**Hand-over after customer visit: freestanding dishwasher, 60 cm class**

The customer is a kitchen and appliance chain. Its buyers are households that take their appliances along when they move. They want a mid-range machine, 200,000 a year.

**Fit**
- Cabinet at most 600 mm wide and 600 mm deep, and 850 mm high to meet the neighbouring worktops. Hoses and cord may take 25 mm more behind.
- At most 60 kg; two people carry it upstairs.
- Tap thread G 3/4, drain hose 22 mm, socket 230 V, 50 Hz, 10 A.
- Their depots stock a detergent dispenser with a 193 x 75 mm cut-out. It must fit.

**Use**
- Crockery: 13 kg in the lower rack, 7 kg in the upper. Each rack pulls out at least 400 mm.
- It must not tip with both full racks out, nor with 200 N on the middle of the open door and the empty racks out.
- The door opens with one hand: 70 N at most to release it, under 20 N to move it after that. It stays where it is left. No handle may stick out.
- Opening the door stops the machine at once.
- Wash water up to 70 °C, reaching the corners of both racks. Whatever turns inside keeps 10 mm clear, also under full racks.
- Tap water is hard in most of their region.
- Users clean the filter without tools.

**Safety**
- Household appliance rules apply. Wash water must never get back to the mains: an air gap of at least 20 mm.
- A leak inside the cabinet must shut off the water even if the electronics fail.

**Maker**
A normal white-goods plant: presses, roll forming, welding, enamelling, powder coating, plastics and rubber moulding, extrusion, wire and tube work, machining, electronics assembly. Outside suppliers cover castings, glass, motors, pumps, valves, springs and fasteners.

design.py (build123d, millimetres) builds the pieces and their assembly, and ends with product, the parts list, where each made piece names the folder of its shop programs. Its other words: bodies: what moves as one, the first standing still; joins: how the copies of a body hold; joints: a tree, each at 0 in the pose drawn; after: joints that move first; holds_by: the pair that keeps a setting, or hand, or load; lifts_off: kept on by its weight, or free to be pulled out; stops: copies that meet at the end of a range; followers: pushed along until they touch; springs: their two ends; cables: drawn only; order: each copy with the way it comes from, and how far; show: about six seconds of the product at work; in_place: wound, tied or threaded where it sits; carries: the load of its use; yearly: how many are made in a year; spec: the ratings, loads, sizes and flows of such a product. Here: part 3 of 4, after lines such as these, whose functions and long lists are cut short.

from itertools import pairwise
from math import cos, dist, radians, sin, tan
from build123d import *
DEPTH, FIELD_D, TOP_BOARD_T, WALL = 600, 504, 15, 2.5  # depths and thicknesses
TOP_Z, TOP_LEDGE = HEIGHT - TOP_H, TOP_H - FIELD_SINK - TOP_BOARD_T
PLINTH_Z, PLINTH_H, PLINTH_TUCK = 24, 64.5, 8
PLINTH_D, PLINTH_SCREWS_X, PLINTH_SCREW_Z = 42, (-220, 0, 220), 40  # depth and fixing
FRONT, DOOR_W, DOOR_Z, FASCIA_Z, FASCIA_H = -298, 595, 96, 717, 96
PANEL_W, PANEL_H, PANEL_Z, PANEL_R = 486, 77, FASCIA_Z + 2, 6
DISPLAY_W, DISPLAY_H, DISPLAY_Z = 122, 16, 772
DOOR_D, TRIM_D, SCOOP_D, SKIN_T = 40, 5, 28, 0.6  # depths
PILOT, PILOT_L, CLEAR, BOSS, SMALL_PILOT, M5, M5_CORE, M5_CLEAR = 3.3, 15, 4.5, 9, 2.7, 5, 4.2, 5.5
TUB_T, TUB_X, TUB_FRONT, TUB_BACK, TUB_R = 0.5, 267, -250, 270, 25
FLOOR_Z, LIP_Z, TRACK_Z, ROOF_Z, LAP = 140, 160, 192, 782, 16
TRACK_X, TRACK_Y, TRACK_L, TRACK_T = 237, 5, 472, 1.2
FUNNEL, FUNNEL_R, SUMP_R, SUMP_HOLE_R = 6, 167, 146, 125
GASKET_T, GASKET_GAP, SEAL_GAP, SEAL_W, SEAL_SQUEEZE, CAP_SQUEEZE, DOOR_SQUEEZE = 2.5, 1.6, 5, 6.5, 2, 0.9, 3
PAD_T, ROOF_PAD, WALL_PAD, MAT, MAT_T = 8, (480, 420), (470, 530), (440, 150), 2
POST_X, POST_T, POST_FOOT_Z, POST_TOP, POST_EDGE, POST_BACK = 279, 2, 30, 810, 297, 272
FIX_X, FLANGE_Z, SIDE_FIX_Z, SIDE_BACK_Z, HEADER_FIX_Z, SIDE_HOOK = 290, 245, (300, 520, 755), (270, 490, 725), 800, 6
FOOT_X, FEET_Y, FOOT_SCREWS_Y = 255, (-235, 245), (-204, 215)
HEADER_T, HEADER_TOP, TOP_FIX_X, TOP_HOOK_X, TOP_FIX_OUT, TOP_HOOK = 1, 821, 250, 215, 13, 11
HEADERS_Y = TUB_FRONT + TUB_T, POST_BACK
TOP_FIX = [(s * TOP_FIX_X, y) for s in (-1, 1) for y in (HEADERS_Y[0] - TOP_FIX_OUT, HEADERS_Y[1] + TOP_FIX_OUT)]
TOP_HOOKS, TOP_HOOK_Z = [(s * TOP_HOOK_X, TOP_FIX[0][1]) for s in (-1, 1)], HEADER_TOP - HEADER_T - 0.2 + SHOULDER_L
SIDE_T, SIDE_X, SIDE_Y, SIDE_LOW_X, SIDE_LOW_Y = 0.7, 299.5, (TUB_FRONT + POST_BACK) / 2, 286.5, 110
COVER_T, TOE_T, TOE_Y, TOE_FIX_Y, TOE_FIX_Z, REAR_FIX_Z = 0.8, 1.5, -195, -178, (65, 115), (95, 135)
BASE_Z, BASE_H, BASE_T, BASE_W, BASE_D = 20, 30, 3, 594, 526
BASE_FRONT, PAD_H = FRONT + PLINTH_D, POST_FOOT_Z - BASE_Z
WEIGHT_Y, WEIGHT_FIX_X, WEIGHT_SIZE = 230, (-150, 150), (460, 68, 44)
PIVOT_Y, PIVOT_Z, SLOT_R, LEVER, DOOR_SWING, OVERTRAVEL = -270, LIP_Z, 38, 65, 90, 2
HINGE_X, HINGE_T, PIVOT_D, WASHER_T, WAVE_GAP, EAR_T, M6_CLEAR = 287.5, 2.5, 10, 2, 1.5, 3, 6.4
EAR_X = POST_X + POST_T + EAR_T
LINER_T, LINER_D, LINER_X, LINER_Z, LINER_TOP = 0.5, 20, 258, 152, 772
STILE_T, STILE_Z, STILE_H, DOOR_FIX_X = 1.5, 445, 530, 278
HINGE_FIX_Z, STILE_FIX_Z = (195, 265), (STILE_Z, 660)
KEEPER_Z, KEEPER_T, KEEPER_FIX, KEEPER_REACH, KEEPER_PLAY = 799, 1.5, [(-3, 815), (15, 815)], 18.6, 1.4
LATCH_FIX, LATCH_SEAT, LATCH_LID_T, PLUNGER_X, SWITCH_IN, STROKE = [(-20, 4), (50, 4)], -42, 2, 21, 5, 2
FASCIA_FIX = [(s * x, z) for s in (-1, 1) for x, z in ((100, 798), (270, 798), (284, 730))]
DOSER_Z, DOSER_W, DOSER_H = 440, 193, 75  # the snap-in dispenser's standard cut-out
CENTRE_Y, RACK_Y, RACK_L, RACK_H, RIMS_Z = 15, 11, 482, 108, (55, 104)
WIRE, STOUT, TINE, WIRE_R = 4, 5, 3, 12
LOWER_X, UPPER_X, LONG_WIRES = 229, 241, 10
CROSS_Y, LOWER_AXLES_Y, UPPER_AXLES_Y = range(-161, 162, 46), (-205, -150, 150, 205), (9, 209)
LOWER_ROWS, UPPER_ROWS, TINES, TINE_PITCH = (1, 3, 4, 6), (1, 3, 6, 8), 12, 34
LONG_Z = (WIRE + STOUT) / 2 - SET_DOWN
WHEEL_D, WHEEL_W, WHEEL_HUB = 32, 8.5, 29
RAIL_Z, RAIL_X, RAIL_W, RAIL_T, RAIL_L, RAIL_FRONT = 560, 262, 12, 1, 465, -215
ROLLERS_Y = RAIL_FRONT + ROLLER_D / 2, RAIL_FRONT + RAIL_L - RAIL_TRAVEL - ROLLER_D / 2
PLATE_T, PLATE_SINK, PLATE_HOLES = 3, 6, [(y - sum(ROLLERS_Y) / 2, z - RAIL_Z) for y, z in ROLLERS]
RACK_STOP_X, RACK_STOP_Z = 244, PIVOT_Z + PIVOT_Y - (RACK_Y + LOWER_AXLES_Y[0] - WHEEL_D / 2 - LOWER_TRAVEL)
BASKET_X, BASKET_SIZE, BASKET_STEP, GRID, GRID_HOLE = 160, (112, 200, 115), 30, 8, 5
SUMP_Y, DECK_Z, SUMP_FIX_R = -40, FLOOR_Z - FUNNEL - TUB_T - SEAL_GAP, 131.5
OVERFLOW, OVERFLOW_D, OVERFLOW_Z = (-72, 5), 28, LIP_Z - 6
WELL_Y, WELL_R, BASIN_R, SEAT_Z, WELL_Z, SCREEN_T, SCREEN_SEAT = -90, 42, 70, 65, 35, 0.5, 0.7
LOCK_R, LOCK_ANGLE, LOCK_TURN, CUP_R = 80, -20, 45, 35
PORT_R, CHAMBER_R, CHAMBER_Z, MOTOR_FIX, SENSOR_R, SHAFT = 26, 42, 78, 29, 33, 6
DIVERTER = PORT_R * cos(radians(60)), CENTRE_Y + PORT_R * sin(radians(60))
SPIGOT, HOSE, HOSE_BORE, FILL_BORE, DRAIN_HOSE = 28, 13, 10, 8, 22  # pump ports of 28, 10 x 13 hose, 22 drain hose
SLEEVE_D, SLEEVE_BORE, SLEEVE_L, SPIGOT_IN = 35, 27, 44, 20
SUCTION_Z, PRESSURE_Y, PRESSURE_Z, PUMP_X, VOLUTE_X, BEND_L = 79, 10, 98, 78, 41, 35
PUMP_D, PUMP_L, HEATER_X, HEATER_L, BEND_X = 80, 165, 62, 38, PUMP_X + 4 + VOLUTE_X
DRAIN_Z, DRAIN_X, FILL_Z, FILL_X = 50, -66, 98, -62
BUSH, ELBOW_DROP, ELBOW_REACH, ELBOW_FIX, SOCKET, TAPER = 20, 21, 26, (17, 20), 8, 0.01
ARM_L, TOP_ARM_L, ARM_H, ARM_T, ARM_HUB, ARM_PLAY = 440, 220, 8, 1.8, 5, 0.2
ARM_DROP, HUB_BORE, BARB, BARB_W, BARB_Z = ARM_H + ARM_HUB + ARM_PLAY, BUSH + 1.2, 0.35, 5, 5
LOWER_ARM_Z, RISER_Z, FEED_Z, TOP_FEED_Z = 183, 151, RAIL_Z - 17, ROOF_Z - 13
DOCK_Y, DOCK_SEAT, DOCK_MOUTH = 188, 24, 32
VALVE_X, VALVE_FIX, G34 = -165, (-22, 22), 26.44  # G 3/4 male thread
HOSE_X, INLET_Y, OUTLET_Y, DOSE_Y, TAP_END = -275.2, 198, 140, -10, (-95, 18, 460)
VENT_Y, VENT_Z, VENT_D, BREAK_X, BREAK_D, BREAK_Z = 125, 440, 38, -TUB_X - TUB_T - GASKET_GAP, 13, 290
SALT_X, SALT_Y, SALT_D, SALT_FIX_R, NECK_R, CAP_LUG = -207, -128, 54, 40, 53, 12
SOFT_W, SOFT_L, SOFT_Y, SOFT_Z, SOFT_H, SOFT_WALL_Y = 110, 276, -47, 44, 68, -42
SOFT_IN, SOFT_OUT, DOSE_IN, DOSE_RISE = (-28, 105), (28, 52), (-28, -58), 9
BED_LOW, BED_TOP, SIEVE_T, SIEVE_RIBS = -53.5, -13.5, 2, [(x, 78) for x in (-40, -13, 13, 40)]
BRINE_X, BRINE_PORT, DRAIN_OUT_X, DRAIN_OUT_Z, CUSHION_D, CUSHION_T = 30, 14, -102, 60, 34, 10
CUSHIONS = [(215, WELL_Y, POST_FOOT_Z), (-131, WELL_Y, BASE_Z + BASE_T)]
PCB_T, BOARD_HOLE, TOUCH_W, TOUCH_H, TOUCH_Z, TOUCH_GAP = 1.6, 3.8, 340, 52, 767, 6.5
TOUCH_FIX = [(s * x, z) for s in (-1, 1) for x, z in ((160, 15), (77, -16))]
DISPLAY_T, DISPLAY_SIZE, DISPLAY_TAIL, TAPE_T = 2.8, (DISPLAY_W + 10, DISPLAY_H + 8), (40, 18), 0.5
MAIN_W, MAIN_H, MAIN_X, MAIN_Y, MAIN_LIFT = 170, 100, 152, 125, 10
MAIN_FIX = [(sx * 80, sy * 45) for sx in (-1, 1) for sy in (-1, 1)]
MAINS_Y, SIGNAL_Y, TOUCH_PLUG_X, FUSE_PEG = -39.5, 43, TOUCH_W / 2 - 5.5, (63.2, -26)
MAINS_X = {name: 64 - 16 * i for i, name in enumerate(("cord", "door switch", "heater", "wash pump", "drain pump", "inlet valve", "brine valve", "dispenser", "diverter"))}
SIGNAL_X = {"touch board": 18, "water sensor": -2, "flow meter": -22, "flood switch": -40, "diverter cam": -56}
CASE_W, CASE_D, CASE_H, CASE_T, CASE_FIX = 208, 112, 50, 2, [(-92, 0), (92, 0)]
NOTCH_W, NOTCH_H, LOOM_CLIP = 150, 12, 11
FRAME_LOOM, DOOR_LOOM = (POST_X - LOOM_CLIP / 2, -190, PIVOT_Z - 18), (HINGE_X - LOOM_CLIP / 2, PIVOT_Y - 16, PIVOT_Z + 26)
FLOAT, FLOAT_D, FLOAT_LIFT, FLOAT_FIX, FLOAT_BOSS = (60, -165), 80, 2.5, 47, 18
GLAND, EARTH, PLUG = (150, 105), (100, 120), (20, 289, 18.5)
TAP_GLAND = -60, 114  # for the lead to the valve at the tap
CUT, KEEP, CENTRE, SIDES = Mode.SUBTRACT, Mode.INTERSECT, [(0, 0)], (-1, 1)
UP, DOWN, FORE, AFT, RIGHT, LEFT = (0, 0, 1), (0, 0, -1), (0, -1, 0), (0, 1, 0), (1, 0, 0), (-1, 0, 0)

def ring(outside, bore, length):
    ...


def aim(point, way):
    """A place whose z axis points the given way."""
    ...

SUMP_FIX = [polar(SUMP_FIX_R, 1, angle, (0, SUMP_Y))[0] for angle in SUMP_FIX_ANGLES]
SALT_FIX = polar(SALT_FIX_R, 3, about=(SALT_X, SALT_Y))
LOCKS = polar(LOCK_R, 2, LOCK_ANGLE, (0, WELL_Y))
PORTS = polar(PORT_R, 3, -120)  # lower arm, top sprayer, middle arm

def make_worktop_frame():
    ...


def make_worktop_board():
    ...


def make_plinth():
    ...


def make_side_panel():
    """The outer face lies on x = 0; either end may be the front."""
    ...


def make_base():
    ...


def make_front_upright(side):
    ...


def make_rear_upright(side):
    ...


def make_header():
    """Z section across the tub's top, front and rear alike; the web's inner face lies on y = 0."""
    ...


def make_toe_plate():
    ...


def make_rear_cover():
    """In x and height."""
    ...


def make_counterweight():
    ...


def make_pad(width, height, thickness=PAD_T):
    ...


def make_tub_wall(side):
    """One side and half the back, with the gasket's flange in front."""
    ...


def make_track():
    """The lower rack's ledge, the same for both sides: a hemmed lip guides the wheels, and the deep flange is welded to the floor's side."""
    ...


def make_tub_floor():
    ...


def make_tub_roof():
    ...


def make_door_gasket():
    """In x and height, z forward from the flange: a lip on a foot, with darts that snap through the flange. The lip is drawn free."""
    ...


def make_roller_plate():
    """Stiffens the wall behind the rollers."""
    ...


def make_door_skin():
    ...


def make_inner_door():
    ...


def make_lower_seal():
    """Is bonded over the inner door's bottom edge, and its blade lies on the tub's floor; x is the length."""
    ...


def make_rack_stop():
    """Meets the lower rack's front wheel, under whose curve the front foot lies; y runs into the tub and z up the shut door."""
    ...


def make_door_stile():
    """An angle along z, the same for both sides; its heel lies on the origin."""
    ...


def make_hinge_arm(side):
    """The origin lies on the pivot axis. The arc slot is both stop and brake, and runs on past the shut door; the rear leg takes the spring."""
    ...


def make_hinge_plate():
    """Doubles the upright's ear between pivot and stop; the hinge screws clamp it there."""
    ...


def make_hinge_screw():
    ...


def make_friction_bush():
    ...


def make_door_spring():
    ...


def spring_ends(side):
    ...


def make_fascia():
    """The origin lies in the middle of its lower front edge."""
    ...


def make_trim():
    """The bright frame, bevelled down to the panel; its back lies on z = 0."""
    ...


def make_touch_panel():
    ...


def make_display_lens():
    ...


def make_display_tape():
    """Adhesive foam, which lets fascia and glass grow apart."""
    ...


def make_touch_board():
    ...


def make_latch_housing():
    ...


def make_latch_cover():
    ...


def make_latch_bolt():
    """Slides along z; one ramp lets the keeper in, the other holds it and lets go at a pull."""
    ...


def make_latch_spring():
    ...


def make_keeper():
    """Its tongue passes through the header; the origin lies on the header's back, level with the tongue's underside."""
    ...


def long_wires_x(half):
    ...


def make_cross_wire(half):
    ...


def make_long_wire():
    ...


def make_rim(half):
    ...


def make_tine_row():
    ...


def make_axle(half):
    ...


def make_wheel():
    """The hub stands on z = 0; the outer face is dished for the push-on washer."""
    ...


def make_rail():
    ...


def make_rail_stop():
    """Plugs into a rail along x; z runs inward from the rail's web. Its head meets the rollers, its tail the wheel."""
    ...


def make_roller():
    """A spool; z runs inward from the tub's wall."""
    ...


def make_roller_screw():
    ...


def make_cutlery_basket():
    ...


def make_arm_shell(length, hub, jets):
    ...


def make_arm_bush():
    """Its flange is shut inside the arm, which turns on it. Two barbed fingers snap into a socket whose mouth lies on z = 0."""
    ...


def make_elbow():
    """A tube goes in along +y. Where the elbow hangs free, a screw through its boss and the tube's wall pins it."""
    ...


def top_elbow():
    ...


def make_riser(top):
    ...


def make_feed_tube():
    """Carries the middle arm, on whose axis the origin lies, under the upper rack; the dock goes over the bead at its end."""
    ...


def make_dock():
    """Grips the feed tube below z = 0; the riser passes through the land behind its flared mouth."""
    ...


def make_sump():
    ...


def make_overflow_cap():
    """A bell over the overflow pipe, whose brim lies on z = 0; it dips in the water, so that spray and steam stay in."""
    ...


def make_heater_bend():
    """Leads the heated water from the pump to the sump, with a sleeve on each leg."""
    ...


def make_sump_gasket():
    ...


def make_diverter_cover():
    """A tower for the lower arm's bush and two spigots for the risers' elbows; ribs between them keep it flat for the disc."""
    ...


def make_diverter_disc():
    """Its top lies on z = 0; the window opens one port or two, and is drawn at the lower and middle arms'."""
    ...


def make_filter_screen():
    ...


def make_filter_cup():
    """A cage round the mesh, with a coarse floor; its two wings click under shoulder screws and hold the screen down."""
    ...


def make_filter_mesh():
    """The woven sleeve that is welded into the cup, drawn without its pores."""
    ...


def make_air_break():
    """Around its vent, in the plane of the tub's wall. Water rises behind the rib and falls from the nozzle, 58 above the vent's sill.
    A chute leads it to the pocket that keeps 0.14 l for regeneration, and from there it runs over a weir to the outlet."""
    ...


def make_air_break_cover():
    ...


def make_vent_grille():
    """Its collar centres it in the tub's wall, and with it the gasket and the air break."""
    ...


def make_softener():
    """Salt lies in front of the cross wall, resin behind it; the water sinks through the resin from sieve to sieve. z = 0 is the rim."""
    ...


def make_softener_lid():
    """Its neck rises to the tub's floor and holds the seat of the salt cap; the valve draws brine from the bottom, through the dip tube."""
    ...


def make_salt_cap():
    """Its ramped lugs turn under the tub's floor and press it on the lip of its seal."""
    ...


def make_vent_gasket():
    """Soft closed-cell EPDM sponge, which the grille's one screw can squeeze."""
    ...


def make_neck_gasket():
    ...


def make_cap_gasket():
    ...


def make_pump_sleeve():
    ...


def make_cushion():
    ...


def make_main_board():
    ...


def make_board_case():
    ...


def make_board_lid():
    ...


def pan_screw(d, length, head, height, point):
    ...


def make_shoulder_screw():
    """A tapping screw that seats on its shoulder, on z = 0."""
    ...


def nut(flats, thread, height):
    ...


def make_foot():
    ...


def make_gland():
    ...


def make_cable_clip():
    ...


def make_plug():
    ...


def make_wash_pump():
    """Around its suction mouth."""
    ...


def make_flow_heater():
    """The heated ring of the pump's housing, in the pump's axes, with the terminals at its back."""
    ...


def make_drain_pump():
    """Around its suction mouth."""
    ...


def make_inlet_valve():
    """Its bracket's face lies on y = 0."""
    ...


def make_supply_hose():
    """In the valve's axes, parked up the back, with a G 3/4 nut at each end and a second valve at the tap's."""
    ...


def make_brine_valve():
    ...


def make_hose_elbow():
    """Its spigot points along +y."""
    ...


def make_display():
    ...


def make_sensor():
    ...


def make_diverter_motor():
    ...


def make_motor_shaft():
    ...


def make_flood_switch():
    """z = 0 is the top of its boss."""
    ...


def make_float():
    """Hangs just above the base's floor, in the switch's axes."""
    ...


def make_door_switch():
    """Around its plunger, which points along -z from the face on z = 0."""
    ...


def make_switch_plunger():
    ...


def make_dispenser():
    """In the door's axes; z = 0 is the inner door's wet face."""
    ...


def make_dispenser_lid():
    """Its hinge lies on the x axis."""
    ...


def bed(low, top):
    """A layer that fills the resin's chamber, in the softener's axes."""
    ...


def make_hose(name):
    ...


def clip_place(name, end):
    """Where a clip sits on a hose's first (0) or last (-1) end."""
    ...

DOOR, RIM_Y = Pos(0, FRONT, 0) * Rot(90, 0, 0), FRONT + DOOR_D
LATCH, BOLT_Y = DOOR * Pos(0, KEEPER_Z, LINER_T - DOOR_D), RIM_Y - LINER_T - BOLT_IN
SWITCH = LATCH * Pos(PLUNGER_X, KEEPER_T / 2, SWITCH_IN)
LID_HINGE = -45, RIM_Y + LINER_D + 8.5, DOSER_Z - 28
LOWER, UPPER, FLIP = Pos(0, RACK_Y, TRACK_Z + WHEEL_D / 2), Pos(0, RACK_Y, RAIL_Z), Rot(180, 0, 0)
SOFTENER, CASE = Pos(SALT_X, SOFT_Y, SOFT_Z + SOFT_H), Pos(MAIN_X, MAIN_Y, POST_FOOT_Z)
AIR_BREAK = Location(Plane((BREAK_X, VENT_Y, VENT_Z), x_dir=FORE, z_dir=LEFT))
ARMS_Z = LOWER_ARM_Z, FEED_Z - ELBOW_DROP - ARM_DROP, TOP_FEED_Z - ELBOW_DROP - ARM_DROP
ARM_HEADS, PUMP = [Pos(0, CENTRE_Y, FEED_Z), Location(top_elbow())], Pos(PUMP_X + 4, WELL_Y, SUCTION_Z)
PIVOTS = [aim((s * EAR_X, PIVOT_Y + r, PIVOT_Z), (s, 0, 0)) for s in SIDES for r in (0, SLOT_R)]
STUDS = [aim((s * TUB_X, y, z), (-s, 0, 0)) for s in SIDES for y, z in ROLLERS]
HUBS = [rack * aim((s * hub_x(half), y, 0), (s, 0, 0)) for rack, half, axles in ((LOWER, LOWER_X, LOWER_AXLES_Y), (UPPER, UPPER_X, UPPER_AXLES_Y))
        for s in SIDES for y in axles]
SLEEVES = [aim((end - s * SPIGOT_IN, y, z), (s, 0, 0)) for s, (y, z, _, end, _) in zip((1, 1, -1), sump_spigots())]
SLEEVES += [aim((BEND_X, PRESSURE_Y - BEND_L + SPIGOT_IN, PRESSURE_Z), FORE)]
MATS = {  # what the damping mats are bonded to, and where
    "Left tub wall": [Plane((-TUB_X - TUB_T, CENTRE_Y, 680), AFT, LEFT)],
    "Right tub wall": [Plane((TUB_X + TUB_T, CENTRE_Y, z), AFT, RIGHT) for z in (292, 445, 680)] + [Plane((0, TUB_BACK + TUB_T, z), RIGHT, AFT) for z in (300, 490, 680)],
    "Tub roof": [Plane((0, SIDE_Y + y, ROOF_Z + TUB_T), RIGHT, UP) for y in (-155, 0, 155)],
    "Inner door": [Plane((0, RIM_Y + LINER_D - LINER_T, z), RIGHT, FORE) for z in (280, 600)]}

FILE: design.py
SCREWS = {  # ST4.2 x 13: the way that the heads face, and where they bear
    "front header": (FORE, [(s * FIX_X, HEADERS_Y[0] - HEADER_T, HEADER_FIX_Z) for s in SIDES]),
    "rear header": (AFT, [(s * FIX_X, HEADERS_Y[1] + HEADER_T, HEADER_FIX_Z) for s in SIDES]),
    "side rear": (AFT, [(s * FIX_X, POST_BACK + SIDE_T + 0.5, z) for s in SIDES for z in SIDE_BACK_Z]),
    "side foot": (DOWN, [(sx * SIDE_LOW_X, SIDE_Y + sy * SIDE_LOW_Y, BASE_Z - SIDE_T) for sx in SIDES for sy in SIDES]),
    "worktop rear": (DOWN, [(*at, HEADER_TOP - HEADER_T) for at in TOP_FIX[1::2]]),
    "toe left": (LEFT, [(-POST_X - POST_T, TOE_FIX_Y, z) for z in TOE_FIX_Z]),
    "toe right": (RIGHT, [(POST_X + POST_T, TOE_FIX_Y, z) for z in TOE_FIX_Z]),
    "cover": (AFT, [(s * FIX_X, POST_BACK + COVER_T, z) for s in SIDES for z in REAR_FIX_Z]),
    "valve": (AFT, [(VALVE_X + x, POST_BACK + COVER_T, FILL_Z) for x in VALVE_FIX]),
    "base": (DOWN, [(s * FOOT_X, y, POST_FOOT_Z - BASE_T) for s in SIDES for y in FOOT_SCREWS_Y]),
    "plinth": (AFT, [(x, BASE_FRONT + BASE_T + 0.1, PLINTH_SCREW_Z) for x in PLINTH_SCREWS_X]),
    "case": (DOWN, [(MAIN_X + x, MAIN_Y + y, POST_FOOT_Z - BASE_T) for x, y in CASE_FIX]),
    "lid": (UP, [(MAIN_X + x, MAIN_Y + y, POST_FOOT_Z + CASE_H + CASE_T) for x, y in CASE_FIX]),
    "flood": (UP, [(FLOAT[0] + FLOAT_FIX, FLOAT[1], BASE_Z + FLOAT_BOSS + 2)]),
    "motor": (DOWN, [(DIVERTER[0] + s * MOTOR_FIX, DIVERTER[1], CHAMBER_Z - 1.5) for s in SIDES]),
    "sump": (UP, [(*at, FLOOR_Z - FUNNEL) for at in SUMP_FIX]),
    "elbow": (top_elbow().x_dir, [top_elbow().from_local_coords(ELBOW_FIX)]),
    "softener": (UP, [(*at, FLOOR_Z) for at in SALT_FIX]),
    "vent": (RIGHT, [(WALL - TUB_X, VENT_Y, VENT_Z)]),
    "latch": (AFT, [(x, RIM_Y, KEEPER_Z + z) for x, z in LATCH_FIX]),
    "stile": (AFT, [(s * DOOR_FIX_X, RIM_Y, z) for s in SIDES for z in STILE_FIX_Z]),
    "fascia": (AFT, [(x, RIM_Y, z) for x, z in FASCIA_FIX])}
SMALL_SCREWS = {  # ST3.5 x 9.5
    "touch board": (AFT, [(x, FRONT + TRIM_D + WALL + TOUCH_GAP + PCB_T, TOUCH_Z + z) for x, z in TOUCH_FIX]),
    "main board": (UP, [(MAIN_X + x, MAIN_Y + y, POST_FOOT_Z + MAIN_LIFT + PCB_T) for x, y in MAIN_FIX]),
    "keeper": (AFT, [(x, HEADERS_Y[0] + KEEPER_T, z) for x, z in KEEPER_FIX])}
BOLTS = {  # M5 x 12
    "hinge": (AFT, [(s * DOOR_FIX_X, RIM_Y, z) for s in SIDES for z in HINGE_FIX_Z]),
    "weight": (DOWN, [(x, WEIGHT_Y, POST_FOOT_Z - BASE_T) for x in WEIGHT_FIX_X])}

SHOULDER_SCREWS = {
    "side front": (FORE, [(s * FIX_X, TUB_FRONT, z) for s in SIDES for z in SIDE_FIX_Z]),
    "worktop front": (DOWN, [(*at, TOP_HOOK_Z) for at in TOP_HOOKS]),
    "filter": (UP, [(*at, DECK_Z) for at in LOCKS])}
FASTENERS = {"Screw": SCREWS, "Small screw": SMALL_SCREWS, "Bolt": BOLTS, "Shoulder screw": SHOULDER_SCREWS}


def placed(piece, places):
    return [place * piece for place in places]


def seats(table):
    return [aim(point, way) for way, points in table.values() for point in points]


if __name__ == "__main__":
    turn, long_wire, tine_row, jet_shell = Rot(0, 0, 180), make_long_wire(), make_tine_row(), make_arm_shell(ARM_L, False, True)
    axis = Pos(0, CENTRE_Y, 0)
    assembly = Compound(children=[
        Pos(0, 0, TOP_Z) * make_worktop_frame(),  # Worktop frame-1
        Pos(0, 0, TOP_Z + TOP_LEDGE) * make_worktop_board(),  # Worktop board-1
        Pos(0, BASE_FRONT, PLINTH_Z) * Rot(90, 0, 0) * make_plinth(),  # Plinth-1
        *placed(make_side_panel(), [Pos(-SIDE_X, SIDE_Y) * turn, Pos(SIDE_X, SIDE_Y)]),  # Side panel
        Pos(0, 0, BASE_Z) * make_base(),  # Base-1
        Location() * make_front_upright(-1),  # Left front upright-1
        Location() * make_front_upright(1),  # Right front upright-1
        Location() * make_rear_upright(-1),  # Left rear upright-1
        Location() * make_rear_upright(1),  # Right rear upright-1
        *placed(make_header(), [Pos(0, HEADERS_Y[0]), Pos(0, HEADERS_Y[1]) * turn]),  # Header
        Pos(0, TOE_Y) * make_toe_plate(),  # Toe plate-1

        Pos(0, POST_BACK + COVER_T) * Rot(90, 0, 0) * make_rear_cover(),  # Rear cover-1
        Pos(0, WEIGHT_Y, POST_FOOT_Z) * make_counterweight(),  # Counterweight-1
        *placed(nut(14, 8, 6.5), [Pos(s * FOOT_X, y, POST_FOOT_Z + POST_T) for s in SIDES for y in FEET_Y]),  # Weld nut
        *placed(make_foot(), [Pos(s * FOOT_X, y) for s in SIDES for y in FEET_Y]),  # Foot
        *placed(nut(13, 8, 6.8), [Pos(s * FOOT_X, y, POST_FOOT_Z - BASE_T) * FLIP for s in SIDES for y in FEET_Y]),  # Lock nut
        Location() * make_tub_wall(-1),  # Left tub wall-1
        Location() * make_tub_wall(1),  # Right tub wall-1
        Location() * make_tub_floor(),  # Tub floor-1
        Location() * make_tub_roof(),  # Tub roof-1
        *placed(make_track(), [Pos(0, TRACK_Y) * turn, Pos(0, TRACK_Y)]),  # Track
        Pos(0, TUB_FRONT) * Rot(90, 0, 0) * make_door_gasket(),  # Door gasket-1
        *placed(make_roller_plate(), [Location(Plane((s * (TUB_X + TUB_T), sum(ROLLERS_Y) / 2, RAIL_Z), AFT, (s, 0, 0))) for s in SIDES]),  # Roller plate
        *placed(make_pad(*MAT, MAT_T), [Location(plane) for planes in MATS.values() for plane in planes]),  # Damping mat
        Pos(0, SIDE_Y, ROOF_Z + TUB_T + MAT_T) * make_pad(*ROOF_PAD),  # Roof pad-1
        *placed(make_pad(*WALL_PAD), [Location(Plane((s * (SIDE_X - SIDE_T), SIDE_Y, 525), AFT, (-s, 0, 0))) for s in SIDES] + [Pos(0, TUB_BACK + TUB_T + MAT_T, 490) * Rot(-90, 0, 0)]),  # Wall pad
        DOOR * make_door_skin(),  # Door skin-1
        DOOR * make_inner_door(),  # Inner door-1
        Pos(0, RIM_Y + LINER_D, LINER_Z) * make_lower_seal(),  # Lower seal-1
        *placed(make_rack_stop(), [Pos(s * RACK_STOP_X, RIM_Y + LINER_D, RACK_STOP_Z) for s in SIDES]),  # Rack stop
        *placed(make_door_stile(), [Pos(s * (DOOR_W / 2 - SKIN_T), RIM_Y - LINER_T, STILE_Z) * Rot(0, 90 - 90 * s, 0) for s in SIDES]),  # Door stile
        Pos(0, PIVOT_Y, PIVOT_Z) * make_hinge_arm(-1),  # Left hinge arm-1
        Pos(0, PIVOT_Y, PIVOT_Z) * make_hinge_arm(1),  # Right hinge arm-1
        *placed(make_hinge_plate(), [Location(Plane((s * (EAR_X - EAR_T), PIVOT_Y + SLOT_R / 2, PIVOT_Z), AFT, (s, 0, 0))) for s in SIDES]),  # Hinge plate
        *placed(make_hinge_screw(), PIVOTS),  # Hinge screw
        *placed(make_friction_bush(), PIVOTS),  # Friction bush
        *placed(ring(20, 10.5, WASHER_T), [p * Pos(0, 0, HINGE_X + HINGE_T - EAR_X) for p in PIVOTS]),  # Friction washer
        *placed(ring(20, 10.5, WAVE_GAP), [p * Pos(0, 0, HINGE_X + HINGE_T + WASHER_T - EAR_X) for p in PIVOTS]),  # Wave washer
        *placed(nut(11, 6, 5), [p * Pos(0, 0, POST_X - EAR_X) * FLIP for p in PIVOTS]),  # Hinge nut
        *placed(make_door_spring(), [Location(Plane(a, RIGHT, Vector(b) - Vector(a))) for a, b in map(spring_ends, SIDES)]),  # Door spring
        DOOR * Pos(0, FASCIA_Z) * make_fascia(),  # Fascia-1
        DOOR * Pos(0, FASCIA_Z, -TRIM_D) * make_trim(),  # Trim-1
        DOOR * Pos(0, PANEL_Z, -TRIM_D) * make_touch_panel(),  # Touch panel-1
        DOOR * Pos(0, DISPLAY_Z, -TRIM_D) * make_display_lens(),  # Display lens-1
        DOOR * Pos(0, DISPLAY_Z, -TRIM_D - WALL - TAPE_T) * make_display_tape(),  # Display tape-1
        DOOR * Pos(0, DISPLAY_Z, -TRIM_D - WALL - TAPE_T - DISPLAY_T) * make_display(),  # Display-1
        DOOR * Pos(0, TOUCH_Z, -TRIM_D - WALL - TOUCH_GAP - PCB_T) * make_touch_board(),  # Touch board-1
        LATCH * make_latch_housing(),  # Latch housing-1
        LATCH * make_latch_cover(),  # Latch cover-1
        Pos(0, BOLT_Y, KEEPER_Z) * make_latch_bolt(),  # Latch bolt-1
        Pos(0, BOLT_Y, KEEPER_Z + LATCH_SEAT) * make_latch_spring(),  # Latch spring-1
        SWITCH * make_door_switch(),  # Door switch-1
        SWITCH * make_switch_plunger(),  # Switch plunger-1
        Pos(0, HEADERS_Y[0], KEEPER_Z) * make_keeper(),  # Keeper-1
        DOOR * Pos(0, DOSER_Z, -DOOR_D - LINER_D) * make_dispenser(),  # Dispenser-1
        Pos(LID_HINGE) * Rot(90, 0, 0) * make_dispenser_lid(),  # Dispenser lid-1
        *placed(make_cross_wire(LOWER_X), [LOWER * Pos(0, y) for y in CROSS_Y]),  # Lower cross wire
        *placed(make_cross_wire(UPPER_X), [UPPER * Pos(0, y) for y in CROSS_Y]),  # Upper cross wire
        *placed(long_wire, [rack * Pos(x, 0) for rack, half in ((LOWER, LOWER_X), (UPPER, UPPER_X)) for x in long_wires_x(half)]),  # Long wire
        *placed(make_rim(LOWER_X), [LOWER * Pos(0, 0, z) for z in RIMS_Z]),  # Lower rim
        *placed(make_rim(UPPER_X), [UPPER * Pos(0, 0, z) for z in RIMS_Z]),  # Upper rim
        *placed(tine_row, [rack * Pos(long_wires_x(half)[i], 0, LONG_Z + (WIRE + TINE) / 2) for rack, half, rows in ((LOWER, LOWER_X, LOWER_ROWS), (UPPER, UPPER_X, UPPER_ROWS)) for i in rows]),  # Tine row
        *placed(make_axle(LOWER_X), [LOWER * Pos(0, y) for y in LOWER_AXLES_Y]),  # Lower axle
        *placed(make_axle(UPPER_X), [UPPER * Pos(0, y) for y in UPPER_AXLES_Y]),  # Upper axle
        *placed(make_wheel(), HUBS),  # Wheel
        *placed(ring(11.5, STOUT, 1.3), [hub * Pos(0, 0, WHEEL_HUB - 3.8) for hub in HUBS]),  # Push-on washer
        LOWER * Pos(BASKET_X, 0, LONG_Z + WIRE / 2) * make_cutlery_basket(),  # Cutlery basket-1
        *placed(make_rail(), [Pos(s * RAIL_X, RAIL_FRONT + RAIL_L / 2, RAIL_Z) * Rot(0, 0, 90 - 90 * s) for s in SIDES]),  # Rail
        *placed(make_rail_stop(), [Location(Plane((s * (RAIL_X - RAIL_T), y, RAIL_Z), way, (-s, 0, 0))) for s in SIDES for y, way in ((RAIL_FRONT, AFT), (RAIL_FRONT + RAIL_L, FORE))]),  # Rail stop
        *placed(make_roller(), STUDS),  # Roller
        *placed(make_roller_screw(), STUDS),  # Roller screw
        axis * Pos(0, 0, ARMS_Z[0]) * FLIP * make_arm_shell(ARM_L, True, False),  # Lower arm shell-1
        axis * Pos(0, 0, ARMS_Z[1]) * make_arm_shell(ARM_L, True, True),  # Middle arm shell-1
        *placed(jet_shell, [axis * Pos(0, 0, ARMS_Z[0]), axis * Pos(0, 0, ARMS_Z[1]) * FLIP]),  # Jet shell
        axis * Pos(0, 0, ARMS_Z[2]) * make_arm_shell(TOP_ARM_L, True, False),  # Top arm shell-1
        axis * Pos(0, 0, ARMS_Z[2]) * FLIP * make_arm_shell(TOP_ARM_L, False, True),  # Top jet shell-1
        *placed(make_arm_bush(), [axis * Pos(0, 0, ARMS_Z[0] - ARM_DROP) * FLIP] + [elbow * Pos(0, 0, -ELBOW_DROP) for elbow in ARM_HEADS]),  # Arm bush
        *placed(make_elbow(), [Pos(*DIVERTER, RISER_Z) * Pos(port) for port in PORTS[1:]] + ARM_HEADS[1:]),  # Elbow
        Location() * make_riser(True),  # Top riser-1
        Location() * make_riser(False),  # Middle riser-1
        ARM_HEADS[0] * make_feed_tube(),  # Feed tube-1
        aim((0, DOCK_Y, FEED_Z), AFT) * make_dock(),  # Dock-1
        Pos(0, 0, DECK_Z) * make_sump(),  # Sump-1
        Pos(0, SUMP_Y, DECK_Z) * make_sump_gasket(),  # Sump gasket-1
        Pos(*OVERFLOW, OVERFLOW_Z) * make_overflow_cap(),  # Overflow cap-1
        Pos(*DIVERTER, DECK_Z) * make_diverter_cover(),  # Diverter cover-1
        Pos(*DIVERTER, DECK_Z - WALL - 0.1) * make_diverter_disc(),  # Diverter disc-1
        Pos(*DIVERTER, CHAMBER_Z) * make_diverter_motor(),  # Diverter motor-1
        Pos(*DIVERTER, CHAMBER_Z) * make_motor_shaft(),  # Motor shaft-1
        Pos(*DIVERTER, CHAMBER_Z + 1.35) * Torus(SHAFT / 2 + 1, 1),  # Shaft seal-1
        Pos(*DIVERTER, CHAMBER_Z) * Pos(0, SENSOR_R) * FLIP * make_sensor(),  # Water sensor-1
        Pos(0, WELL_Y, DECK_Z - SCREEN_SEAT) * make_filter_screen(),  # Filter screen-1
        Pos(0, WELL_Y, DECK_Z) * Rot(0, 0, LOCK_ANGLE) * make_filter_cup(),  # Filter cup-1
        Pos(0, WELL_Y, DECK_Z) * Rot(0, 0, LOCK_ANGLE) * make_filter_mesh(),  # Filter mesh-1
        *placed(make_pump_sleeve(), SLEEVES),  # Pump sleeve
        *placed(ring(SLEEVE_D + 1.2, SLEEVE_D - 0.4, 9), [sleeve * Pos(0, 0, z) for sleeve in SLEEVES for z in (5, SLEEVE_L - 14)]),  # Sleeve clip
        PUMP * make_wash_pump(),  # Wash pump-1
        PUMP * make_flow_heater(),  # Flow heater-1
        Pos(BEND_X, PRESSURE_Y, PRESSURE_Z) * Rot(-90, 0, 0) * make_heater_bend(),  # Heater bend-1
        Pos(DRAIN_X - 4, WELL_Y, DRAIN_Z) * make_drain_pump(),  # Drain pump-1

        *placed(make_cushion(), [Pos(at) for at in CUSHIONS]),  # Cushion
        Pos(VALVE_X, POST_BACK, FILL_Z) * make_inlet_valve(),  # Inlet valve-1
        Pos(VALVE_X, POST_BACK, FILL_Z) * make_supply_hose(),  # Supply hose-1
        AIR_BREAK * make_air_break(),  # Air break-1
        AIR_BREAK * Pos(0, 0, BREAK_D) * make_air_break_cover(),  # Air break cover-1
        AIR_BREAK * Pos(0, 0, -(GASKET_GAP + GASKET_T) / 2) * make_vent_gasket(),  # Vent gasket-1
        aim((-TUB_X, VENT_Y, VENT_Z), RIGHT) * make_vent_grille(),  # Vent grille-1
        SOFTENER * make_softener(),  # Softener-1
        SOFTENER * bed(BED_LOW - SIEVE_T, BED_LOW),  # Lower sieve-1
        SOFTENER * bed(BED_LOW, BED_TOP),  # Resin-1
        SOFTENER * bed(BED_TOP, BED_TOP + SIEVE_T),  # Upper sieve-1
        SOFTENER * make_softener_lid(),  # Softener lid-1
        SOFTENER * Pos(BRINE_X, SOFT_WALL_Y - SOFT_Y, WALL) * make_brine_valve(),  # Brine valve-1
        SOFTENER * Pos(DOSE_IN[0], DOSE_IN[1] - SOFT_Y, WALL) * make_hose_elbow(),  # Hose elbow-1
        Pos(SALT_X, SALT_Y, FLOOR_Z - TUB_T - SEAL_GAP) * make_neck_gasket(),  # Neck gasket-1
        Pos(SALT_X, SALT_Y, FLOOR_Z - TUB_T - WALL - SEAL_GAP) * make_cap_gasket(),  # Cap gasket-1

        Pos(SALT_X, SALT_Y, FLOOR_Z - TUB_T - WALL) * make_salt_cap(),  # Salt cap-1
        Location() * make_hose("inlet"),  # Inlet hose-1
        Location() * make_hose("softener"),  # Softener hose-1
        Location() * make_hose("fill"),  # Fill hose-1
        Location() * make_hose("dosing"),  # Dosing hose-1
        Location() * make_hose("drain"),  # Drain hose-1
        *placed(ring(HOSE + 1.2, HOSE - 0.2, 7), [clip_place(name, end) for name in ("inlet", "softener", "fill", "dosing") for end in (0, -1)]),  # Hose clip
        clip_place("drain", 0) * ring(DRAIN_HOSE + 1.2, DRAIN_HOSE - 0.2, 7),  # Drain clip-1
        Pos(*FLOAT, BASE_Z + FLOAT_BOSS) * make_flood_switch(),  # Flood switch-1
        Pos(*FLOAT, BASE_Z + FLOAT_BOSS) * make_float(),  # Float-1
        CASE * make_board_case(),  # Board case-1
        CASE * Pos(0, 0, MAIN_LIFT) * make_main_board(),  # Main board-1
        CASE * Pos(0, 0, CASE_H) * make_board_lid(),  # Board lid-1
        *placed(make_gland(), [aim((x, POST_BACK + COVER_T, z), AFT) for x, z in (GLAND, TAP_GLAND)]),  # Gland
        *placed(nut(22, 16, 5), [aim((x, POST_BACK, z), FORE) for x, z in (GLAND, TAP_GLAND)]),  # Gland nut
        aim((EARTH[0], POST_BACK + COVER_T, EARTH[1]), AFT) * pan_screw(4, 12, 8, 3.1, 0.5),  # Earth stud-1
        *placed(ring(8, 4.3, 0.5), [aim((EARTH[0], POST_BACK, EARTH[1]), FORE)] + [aim((x, y, z), FORE) for x, y, z in SCREWS["side rear"][1]]),  # Toothed washer
        aim((EARTH[0], POST_BACK - 0.5, EARTH[1]), FORE) * nut(7, 4, 3.2),  # Earth nut-1
        *placed(make_cable_clip(), [aim(FRAME_LOOM, AFT), Pos(DOOR_LOOM)]),  # Cable clip
        aim(PLUG, LEFT) * make_plug(),  # Plug-1
        *placed(pan_screw(4.2, 13, 8, 3.5, 3.4), seats(SCREWS)),  # Screw
        *placed(pan_screw(3.5, 9.5, 6.6, 2.9, 2.8), seats(SMALL_SCREWS)),  # Small screw
        *placed(pan_screw(M5, 12, 9.5, 3.7, 0.6), seats(BOLTS)),  # Bolt
        *placed(make_shoulder_screw(), seats(SHOULDER_SCREWS)),  # Shoulder screw
    ])


def each(name, *numbers):
    """Copies' names: each("Rail", 2) gives the first two, each("Rail", 3, 4) the third to the fourth."""
    return [f"{name}-{n}" for n in range(numbers[0] if numbers[1:] else 1, numbers[-1] + 1)]


def one(*names):
    return [name + "-1" for name in names]


def put(copies, way=UP, travel=60, **more):
    return {"put": [copies] if isinstance(copies, str) else copies, "from": way, "travel": travel, **more}


def thread_in(copies, *moves, **more):
    return {"put": [copies] if isinstance(copies, str) else copies, "path": moves, **more}


def group(name, *steps):
    return {"group": name, "steps": steps}


def screws(use, *way_out):
    name, table = next(item for item in FASTENERS.items() if use in item[1])
    uses = [key for key, (_, points) in table.items() for _ in points]
    copies = [f"{name}-{n}" for n, key in enumerate(uses, 1) if key == use]
    return thread_in(copies, *way_out) if way_out else put(copies, table[use][0], 14)


def upright(name, way, *nuts):
    return group(name, put(name + " upright-1"), *nuts), put("@" + name, way, 70)


def rack(n, level, axles, rows):
    """The wires of a rack in the order of welding, and their welds."""
    cross, rims, axles = each(level + " cross wire", len(CROSS_Y)), each(level + " rim", len(RIMS_Z)), each(level + " axle", len(axles))
    long, tines = each("Long wire", n * LONG_WIRES + 1, (n + 1) * LONG_WIRES), each("Tine row", n * len(rows) + 1, (n + 1) * len(rows))
    welds = [(a, b) for a in cross + axles for b in long] + [(a, b) for a in rims for b in cross + long] + [(a, long[i]) for a, i in zip(tines, rows)]
    return [put(cross + axles), put(long, UP, 120), put(rims, UP, 70), put(tines, UP, 110)], [[*pair, "weld"] for pair in welds]


def wheels(first, last):
    middle = (first + last) // 2
    return [put(each(name, *numbers), way, 30) for name in ("Wheel", "Push-on washer") for numbers, way in (((first, middle), LEFT), ((middle + 1, last), RIGHT))]


def made(material, finish, *names, **more):
    return {name: {"folder": name.lower().replace(" ", "_"), "material": material, "finish": finish, **more} for name in names}


def bought(what, finish, material, grams=None, **more):
    return {"bought": what, "finish": finish, "material": material, **({"grams": grams} if grams else {}), **more}


def unit(fixed, moving, what, finish, material, grams):
    return {fixed: bought(what, finish, material, grams), moving: bought(what, finish, material)}


def thread(male, d, pitch, start, end, at=CENTRE):
    return [{"male": male, "d": d, "pitch": pitch, "from": [x, y, start], "to": [x, y, end]} for x, y in at]


def g34(male, start, end):
    return [{"male": male, "d": G34, "pitch": 1.814, "from": [0, start, 0], "to": [0, end, 0]}]


def joined(kind, *pairs):
    return [[a if a[-1].isdigit() else a + "-1", b if b[-1].isdigit() else b + "-1", kind] for a, b in pairs]


def runner(name, on, x, way, travel, after={}):
    return {"name": name, "type": "slide", "on": on, "moves": name, "at": [x, CENTRE_Y, RAIL_Z], "axis": way, "range": [0, travel], "after": OPEN | after}


def spinner(name, z, on="frame", **more):
    return {"name": name, "type": "hinge", "on": on, "moves": name, "at": [0, CENTRE_Y, z], "axis": UP, **more}


def along(body, corners):
    """The points of a cable that runs straight from corner to corner, and bends at each."""
    points = []
    for a, b in pairwise(map(Vector, corners)):
        way, ease = (b - a).normalized(), min(10, (b - a).length / 3)
        points += [[body, list(a + way * ease * bool(points)), list(way)], [body, list(b - way * ease * (b != Vector(corners[-1]))), list(way)]]
    return points


def cable(d, finish, corners, in_door=()):
    return {"d": d, "finish": finish, "through": along("frame", corners) + along("door", in_door)}


def plug(name):
    """The start of a lead: up from its plug on the main board, and out through a notch of the case."""
    x, y, high = (MAINS_X[name], MAINS_Y, 22) if name in MAINS_X else (SIGNAL_X[name], SIGNAL_Y, 7)
    x, y, out = MAIN_X + x, MAIN_Y + y, MAIN_Y + (CASE_D / 2 + 10) * y / abs(y)
    return [(x, y, POST_FOOT_Z + MAIN_LIFT + PCB_T + high), (x, y, HARNESS_Z), (x, out, HARNESS_Z)]


def lead(name, *corners):
    return cable(4 if name in MAINS_X else 3.5, "white plastic", plug(name) + list(corners))


def door_lead(start, lane, *corners, finish="white plastic"):
    """Runs beside the tub's floor, round the right pivot and up inside the door."""
    aside, outward = 4 * (lane % 2) - 2, 2 - 4 * (lane // 2)
    (x, _, z), clip = Vector(FRAME_LOOM) + (aside, 0, outward), Vector(DOOR_LOOM) + (aside, outward, 0)
    return cable(3.5, finish, start + [(x, start[-1][1], HARNESS_Z), (x, WELL_Y, z), (x, PIVOT_Y + 8, z)],
                 [(x, clip.Y, PIVOT_Z + 5), clip - (0, 0, 4), (clip.X, clip.Y, corners[0][2] - 50), *corners])


HARNESS_Z, STUD, EARTH_WIRE = POST_FOOT_Z + CASE_H - NOTCH_H / 2 - 1, (EARTH[0], POST_BACK - 4, EARTH[1] - 2), "#7aa12c plastic"
TAP_LEAD = VALVE_X + TAP_END[0] + 15, POST_BACK + TAP_END[1], FILL_Z + TAP_END[2] - 2
CORD_X, HEATER_TAGS = MAIN_X + MAINS_X["cord"], (PUMP_X + 4 + HEATER_X + HEATER_L / 2 + 6, WELL_Y + PUMP_D / 2 + 15, SUCTION_Z)
CABLES = [
    cable(7, "grey rubber", plug("cord") + [(CORD_X, 55, 110), (CORD_X, 150, GLAND[1]), (GLAND[0], 220, GLAND[1]), (GLAND[0], 312, GLAND[1]),
                                            (GLAND[0], 312, PLUG[2]), (PLUG[0] + 40, *PLUG[1:]), PLUG]),
    cable(3, EARTH_WIRE, [(GLAND[0], 240, GLAND[1]), (EARTH[0], 240, STUD[2]), STUD]),
    cable(3, EARTH_WIRE, [STUD, (EARTH[0], 200, STUD[2]), (158, 100, STUD[2]), Vector(HEATER_TAGS) + (-12, 30, 0), Vector(HEATER_TAGS) - (12, 0, 0)]),
    door_lead([STUD, (EARTH[0], 230, STUD[2]), (240, 170, STUD[2])], 0, (DOOR_FIX_X, RIM_Y - 22, HINGE_FIX_Z[1]), (DOOR_FIX_X, RIM_Y - 12, HINGE_FIX_Z[1]), finish=EARTH_WIRE),
    door_lead(plug("dispenser"), 1, (60, RIM_Y - 25, DOSER_Z), (60, RIM_Y + LINER_D - 28, DOSER_Z)),
    door_lead(plug("door switch"), 2, (200, RIM_Y + 8, 660), (PLUNGER_X + 14, RIM_Y + 8, 745), (PLUNGER_X + 14, BOLT_Y + 2, 762), (PLUNGER_X + 14, BOLT_Y + 2, KEEPER_Z - 4)),
    door_lead(plug("touch board"), 3, (210, RIM_Y + 8, 660), (185, RIM_Y + 8, TOUCH_Z - 10), (185, FRONT + 11, TOUCH_Z), (TOUCH_W / 2 - 2, FRONT + 11, TOUCH_Z)),
    lead("heater", Vector(HEATER_TAGS) + (0, 30, 0), HEATER_TAGS),
    lead("wash pump", (215, -20, SUCTION_Z), (215, WELL_Y + PUMP_D / 2, SUCTION_Z)),
    lead("drain pump", (150, 40, 38), (-130, 40, 38), (-130, WELL_Y + 25, 45)),
    lead("inlet valve", (136, 30, 48), (FLOAT[0] + 9, 0, 48), (FLOAT[0] + 9, FLOAT[1] + 10, 48)),  # the float's switch lies in series with the valve
    cable(4, "white plastic", [(FLOAT[0], FLOAT[1] + 10, 48), (FLOAT[0], -30, 48), (40, 0, 48), (40, 120, 48), (40, 170, 112), (-120, POST_BACK - 36, 120),
                               (VALVE_X + 14, POST_BACK - 36, 120)]),
    cable(7, "grey rubber", [(VALVE_X + 14, POST_BACK - 28, TAP_GLAND[1]), (TAP_GLAND[0], POST_BACK - 28, TAP_GLAND[1]), (TAP_GLAND[0], 312, TAP_GLAND[1]),
                             (TAP_LEAD[0], 312, TAP_GLAND[1]), (*TAP_LEAD[:2], 250), TAP_LEAD]),  # feeds the tap's valve together with the inlet valve
    lead("brine valve", (120, 55, 106), (120, 125, 106), (-154, 110, 120), (-154, SOFT_WALL_Y, 120), (SALT_X + BRINE_X + 11, SOFT_WALL_Y, 120)),
    lead("diverter", (88, DIVERTER[1], 62), (DIVERTER[0] + 24.5, DIVERTER[1], 62)),
    lead("diverter cam", (28, 195, HARNESS_Z), (28, 90, 66), (28, DIVERTER[1] + 19, 66)),
    lead("water sensor", (DIVERTER[0], 191, HARNESS_Z), (DIVERTER[0], 100, 60), (DIVERTER[0], DIVERTER[1] + SENSOR_R + 7, 60)),
    lead("flow meter", (130, 195, 122), (VALVE_X, 205, 122), (VALVE_X, 205, FILL_Z + 13)),
    lead("flood switch", (22, 187, HARNESS_Z), (22, 110, 38), (22, 55, 38), (FLOAT[0] - 9, 20, 38), (FLOAT[0] - 9, -130, 48), (FLOAT[0] - 9, FLOAT[1] + 10, 48)),
    {"d": 1.5, "finish": "white plastic", "through": along("door", [(DISPLAY_TAIL[0], FRONT + y, z) for y, z in (
        (TRIM_D + WALL + 1.2, DISPLAY_Z + DISPLAY_H / 2 + 4), (TRIM_D + WALL + 1.2, TOUCH_Z + TOUCH_H / 2 + 3),
        (TRIM_D + WALL + TOUCH_GAP - 1.2, TOUCH_Z + TOUCH_H / 2 + 3), (TRIM_D + WALL + TOUCH_GAP - 1.2, TOUCH_Z + DISPLAY_TAIL[1] + 2))])}]
LOWER_STEPS, LOWER_WELDS = rack(0, "Lower", LOWER_AXLES_Y, LOWER_ROWS)
UPPER_STEPS, UPPER_WELDS = rack(1, "Upper", UPPER_AXLES_Y, UPPER_ROWS)
LIFT, OUT, OPEN, PIVOT = [0, 0, 80], [0, -DEPTH, 0], {"door": DOOR_SWING}, [0, PIVOT_Y, PIVOT_Z]
WALLS, THIN_HOSES = ("Left tub wall", "Right tub wall"), ("Inlet hose", "Softener hose", "Fill hose", "Dosing hose")
STAINLESS, GREY, DARK = "stainless steel", "#8a8a8a plastic", "#55585c plastic"
HEATING_PUMP = "circulation pump 230 V 80 W with built-in flow heater 1800 W, thermostat and thermal fuse"
FLOAT_SWITCH = "float switch with two microswitches 250 V 5 A"
INOX = {"finish": STAINLESS, "material": "stainless steel 304"}

product = {
    "name": "Freestanding dishwasher",
    "yearly": 200000,
    "pieces": {
        **made("ABS", GREY, "Worktop frame", "Plinth"),
        **made("ABS V0", GREY, "Fascia"),
        **made("MDF", "#8a8a8a paint", "Worktop board"),
        **made("steel DC01", "#8a8a8a paint", "Side panel"),
        **made("PP-GF30", DARK, "Base", "Diverter cover"),
        **made("galvanised steel DX51D", "zinc steel", "Left front upright", "Right front upright", "Left rear upright", "Right rear upright", "Toe plate", "Rear cover"),
        **made("cast iron", "black paint", "Counterweight"),
        **made("stainless steel 304", STAINLESS, *WALLS, "Tub floor", "Tub roof", "Inner door", "Header", "Keeper", "Rail", "Track",
               "Top riser", "Middle riser", "Filter screen", "Latch spring", "Rack stop"),
        **made("stainless steel 304", STAINLESS, "Roller plate", threads=thread(False, M5, 0.8, 0.5, PLATE_T, PLATE_HOLES)),
        **made("stainless steel 304", STAINLESS, "Roller screw", threads=thread(True, M5, 0.8, -6, 0)),
        **made("stainless steel 430", "brushed stainless steel", "Door skin", "Door stile"),
        **made("rubber EPDM", "black rubber", "Door gasket", "Lower seal", "Dock", "Sump gasket", "Neck gasket", "Cap gasket", "Cushion"),
        **made("rubber EPDM", "black rubber", "Pump sleeve", tube=SLEEVE_D),
        **made("foam", "black foam", "Display tape", "Vent gasket"),
        **made("felt", "dark grey felt", "Roof pad", "Wall pad"),
        **made("structural steel S355", "zinc steel", "Left hinge arm", "Right hinge arm", "Hinge plate"),
        **made("cold-heading steel C10C", "zinc steel", "Hinge screw"),
        **made("spring steel", "zinc steel", "Door spring"),
        **made("ABS", "chrome", "Trim"),
        **made("ABS V0", "#060606 plastic", "Touch panel"),
        **made("PC V0", "#1c1c1c clear plastic", "Display lens"),
        **made("FR4", "black", "Touch board"),
        **made("FR4", "green", "Main board"),
        **made("PA6-GF30 V0", "black plastic", "Latch housing", "Latch cover"),
        **made("acetal (POM)", DARK, "Latch bolt", "Friction bush", "Wheel", "Roller", "Rail stop", "Arm bush", "Elbow", "Diverter disc"),
        **made("mild steel S235", "#9a9ea3 paint", "Lower cross wire", "Upper cross wire", "Long wire", "Lower rim", "Upper rim", "Tine row"),
        **made("stainless steel 304", "#9a9ea3 paint", "Lower axle", "Upper axle"),
        **made("PP", DARK, "Cutlery basket", "Lower arm shell", "Middle arm shell", "Jet shell", "Top arm shell", "Top jet shell", "Sump",
               "Filter cup", "Vent grille", "Salt cap", "Feed tube", "Overflow cap", "Heater bend"),
        **made("PP", "#e6e4dc plastic", "Air break", "Air break cover", "Softener", "Softener lid"),
        **made("PP V0", "black plastic", "Board case", "Board lid"),
        "Screw": {"bought": "TAPPING 4.2x13", **INOX},

        "Small screw": {"bought": "TAPPING 3.5x9.5"},
        "Bolt": {"bought": "ISO7045 M5x12", **INOX},
        "Shoulder screw": bought("shoulder tapping screw 4.2 x 11, shoulder 7 x 2.7", **INOX, threads=thread(True, 4.2, -1.4, -11, 0)),
        "Lock nut": {"bought": "ISO4032 M8"},
        "Earth stud": {"bought": "ISO7045 M4x12", **INOX},
        "Earth nut": {"bought": "ISO4032 M4", **INOX},
        "Toothed washer": {"bought": "toothed lock washer M4", **INOX},
        "Cable clip": bought("self-adhesive cable clip 8 mm", "white plastic", "PA6"),
        "Hinge nut": bought("hexagon weld nut M6", "steel", "mild steel S235", threads=thread(False, 6, 1, 0, 5)),
        "Friction washer": {"bought": "NYLON M10"},
        "Wave washer": bought("wave washer 20 x 10.5 x 0.25, three waves, 2.3 high when free, 135 N at 1.5", STAINLESS, "stainless spring steel 301", 0.5),
        "Shaft seal": {"bought": "ORING 6x2", "material": "rubber EPDM"},
        "Gland": {"bought": "GLAND M16"},
        "Gland nut": bought("gland lock nut M16 x 1.5", "grey plastic", "PA6", threads=thread(False, 16, 1.5, 0, 5)),
        "Weld nut": bought("hexagon weld nut M8", "steel", "mild steel S235", threads=thread(False, 8, 1.25, 0, 6.5)),
        "Foot": bought("levelling foot M8 x 32, pad 32", "black plastic", "mild steel S235", 22, threads=thread(True, 8, 1.25, 13, 45)),
        "Push-on washer": bought("push-on retaining clip for a 5 mm shaft", STAINLESS, "stainless spring steel 301"),
        "Sleeve clip": bought("hose clip 36", STAINLESS, "stainless steel 304"),
        "Hose clip": bought("spring band hose clip 13", STAINLESS, "stainless spring steel 301", flexible=True),
        "Drain clip": bought("spring band hose clip 22", STAINLESS, "stainless spring steel 301", flexible=True),
        **{name: bought("preformed EPDM hose 10 x 13", "black rubber", "rubber EPDM", tube=HOSE) for name in THIN_HOSES},
        "Hose elbow": bought("plug-in hose elbow 10 with seal", "white plastic", "PP"),
        "Drain hose": bought("drain hose 22", "grey rubber", "rubber EPDM", tube=DRAIN_HOSE),
        "Wash pump": bought(HEATING_PUMP, "black plastic", "PPS-GF40", 1700),
        "Flow heater": bought(HEATING_PUMP, STAINLESS, "stainless steel 304", 200),
        "Drain pump": bought("drain pump 230 V 30 W with non-return flap", "white plastic", "PP", 520),
        "Inlet valve": bought("solenoid inlet valve G 3/4, 230 V 7 W, 2.5 l/min, with flow meter", "white plastic", "PA6-GF30", 150, threads=g34(True, 5, 20)),
        "Supply hose": bought("safety inlet hose G 3/4 with elbow, washers and 230 V 7 W solenoid valve at the tap end", "grey plastic", "PVC", 310, threads=g34(False, 7, 20.6)),
        "Brine valve": bought("solenoid regeneration valve 230 V 5 W with seals", "white plastic", "PP", 70),
        "Water sensor": bought("turbidity sensor with thermistor and seal, 5 V", "black plastic", "PP", 10),
        "Flood switch": bought(FLOAT_SWITCH, "white plastic", "PP", 30),
        "Float": bought(FLOAT_SWITCH, "white plastic", "foam", 2),
        **unit("Diverter motor", "Motor shaft", "synchronous gear motor 230 V 4 W 2.5 rpm with cam switch", STAINLESS, "stainless steel 304", 100),
        **unit("Door switch", "Switch plunger", "microswitch 250 V 16 A", "black plastic", "PBT-GF30 V0", 7),
        **unit("Dispenser", "Dispenser lid", "detergent and rinse-aid dispenser 230 V 10 W with seal", DARK, "PP", 260),
        "Resin": bought("ion-exchange resin beads, 0.55 l", "#c98a2b plastic", "PS", 440),
        **{name: bought("slotted sieve plate, 0.2 mm slots, cut to size", "white plastic", "PP", 18) for name in ("Lower sieve", "Upper sieve")},
        "Filter mesh": bought("woven filter mesh, 0.25 mm openings, as a sleeve", "white plastic", "PP", 2),
        "Damping mat": bought("self-adhesive bitumen damping mat 440 x 150 x 2", "black rubber", "rubber", 220),
        "Display": bought("graphic LCD 256 x 32, 5 V, SPI, with diffuser and flex tail", "#303234 clear plastic", "glass", 20),
        "Plug": bought("mains plug with earth 250 V 16 A", "grey plastic", "PVC", 60),
    },

    "bodies": {
        "frame": [],
        "door": one("Door skin", "Inner door", "Lower seal", "Left hinge arm", "Right hinge arm", "Fascia", "Trim", "Touch panel", "Display lens", "Display", "Touch board",
                    "Display tape", "Latch housing", "Latch cover", "Latch spring", "Door switch", "Dispenser") + each("Door stile", 2) + each("Rack stop", 2) + each("Damping mat", 11, 12) + ["Cable clip-2"]
                + [copy for use in ("latch", "stile", "fascia", "touch board", "hinge") for copy in screws(use)["put"]],
        "bolt": one("Latch bolt"),
        "plunger": one("Switch plunger"),
        "dispenser lid": one("Dispenser lid"),
        "lower rack": [copy for step in LOWER_STEPS + wheels(1, 8) for copy in step["put"]] + one("Cutlery basket"),
        "left rail": ["Rail-1"] + each("Rail stop", 2),
        "right rail": ["Rail-2"] + each("Rail stop", 3, 4),
        "upper rack": [copy for step in UPPER_STEPS + wheels(9, 12) for copy in step["put"]] + one("Feed tube", "Dock") + ["Arm bush-2"],
        "lower arm": one("Lower arm shell", "Jet shell"),
        "middle arm": ["Middle arm shell-1", "Jet shell-2"],
        "top arm": one("Top arm shell", "Top jet shell"),
        "diverter": one("Diverter disc", "Motor shaft"),
        "float": one("Float"),
    },
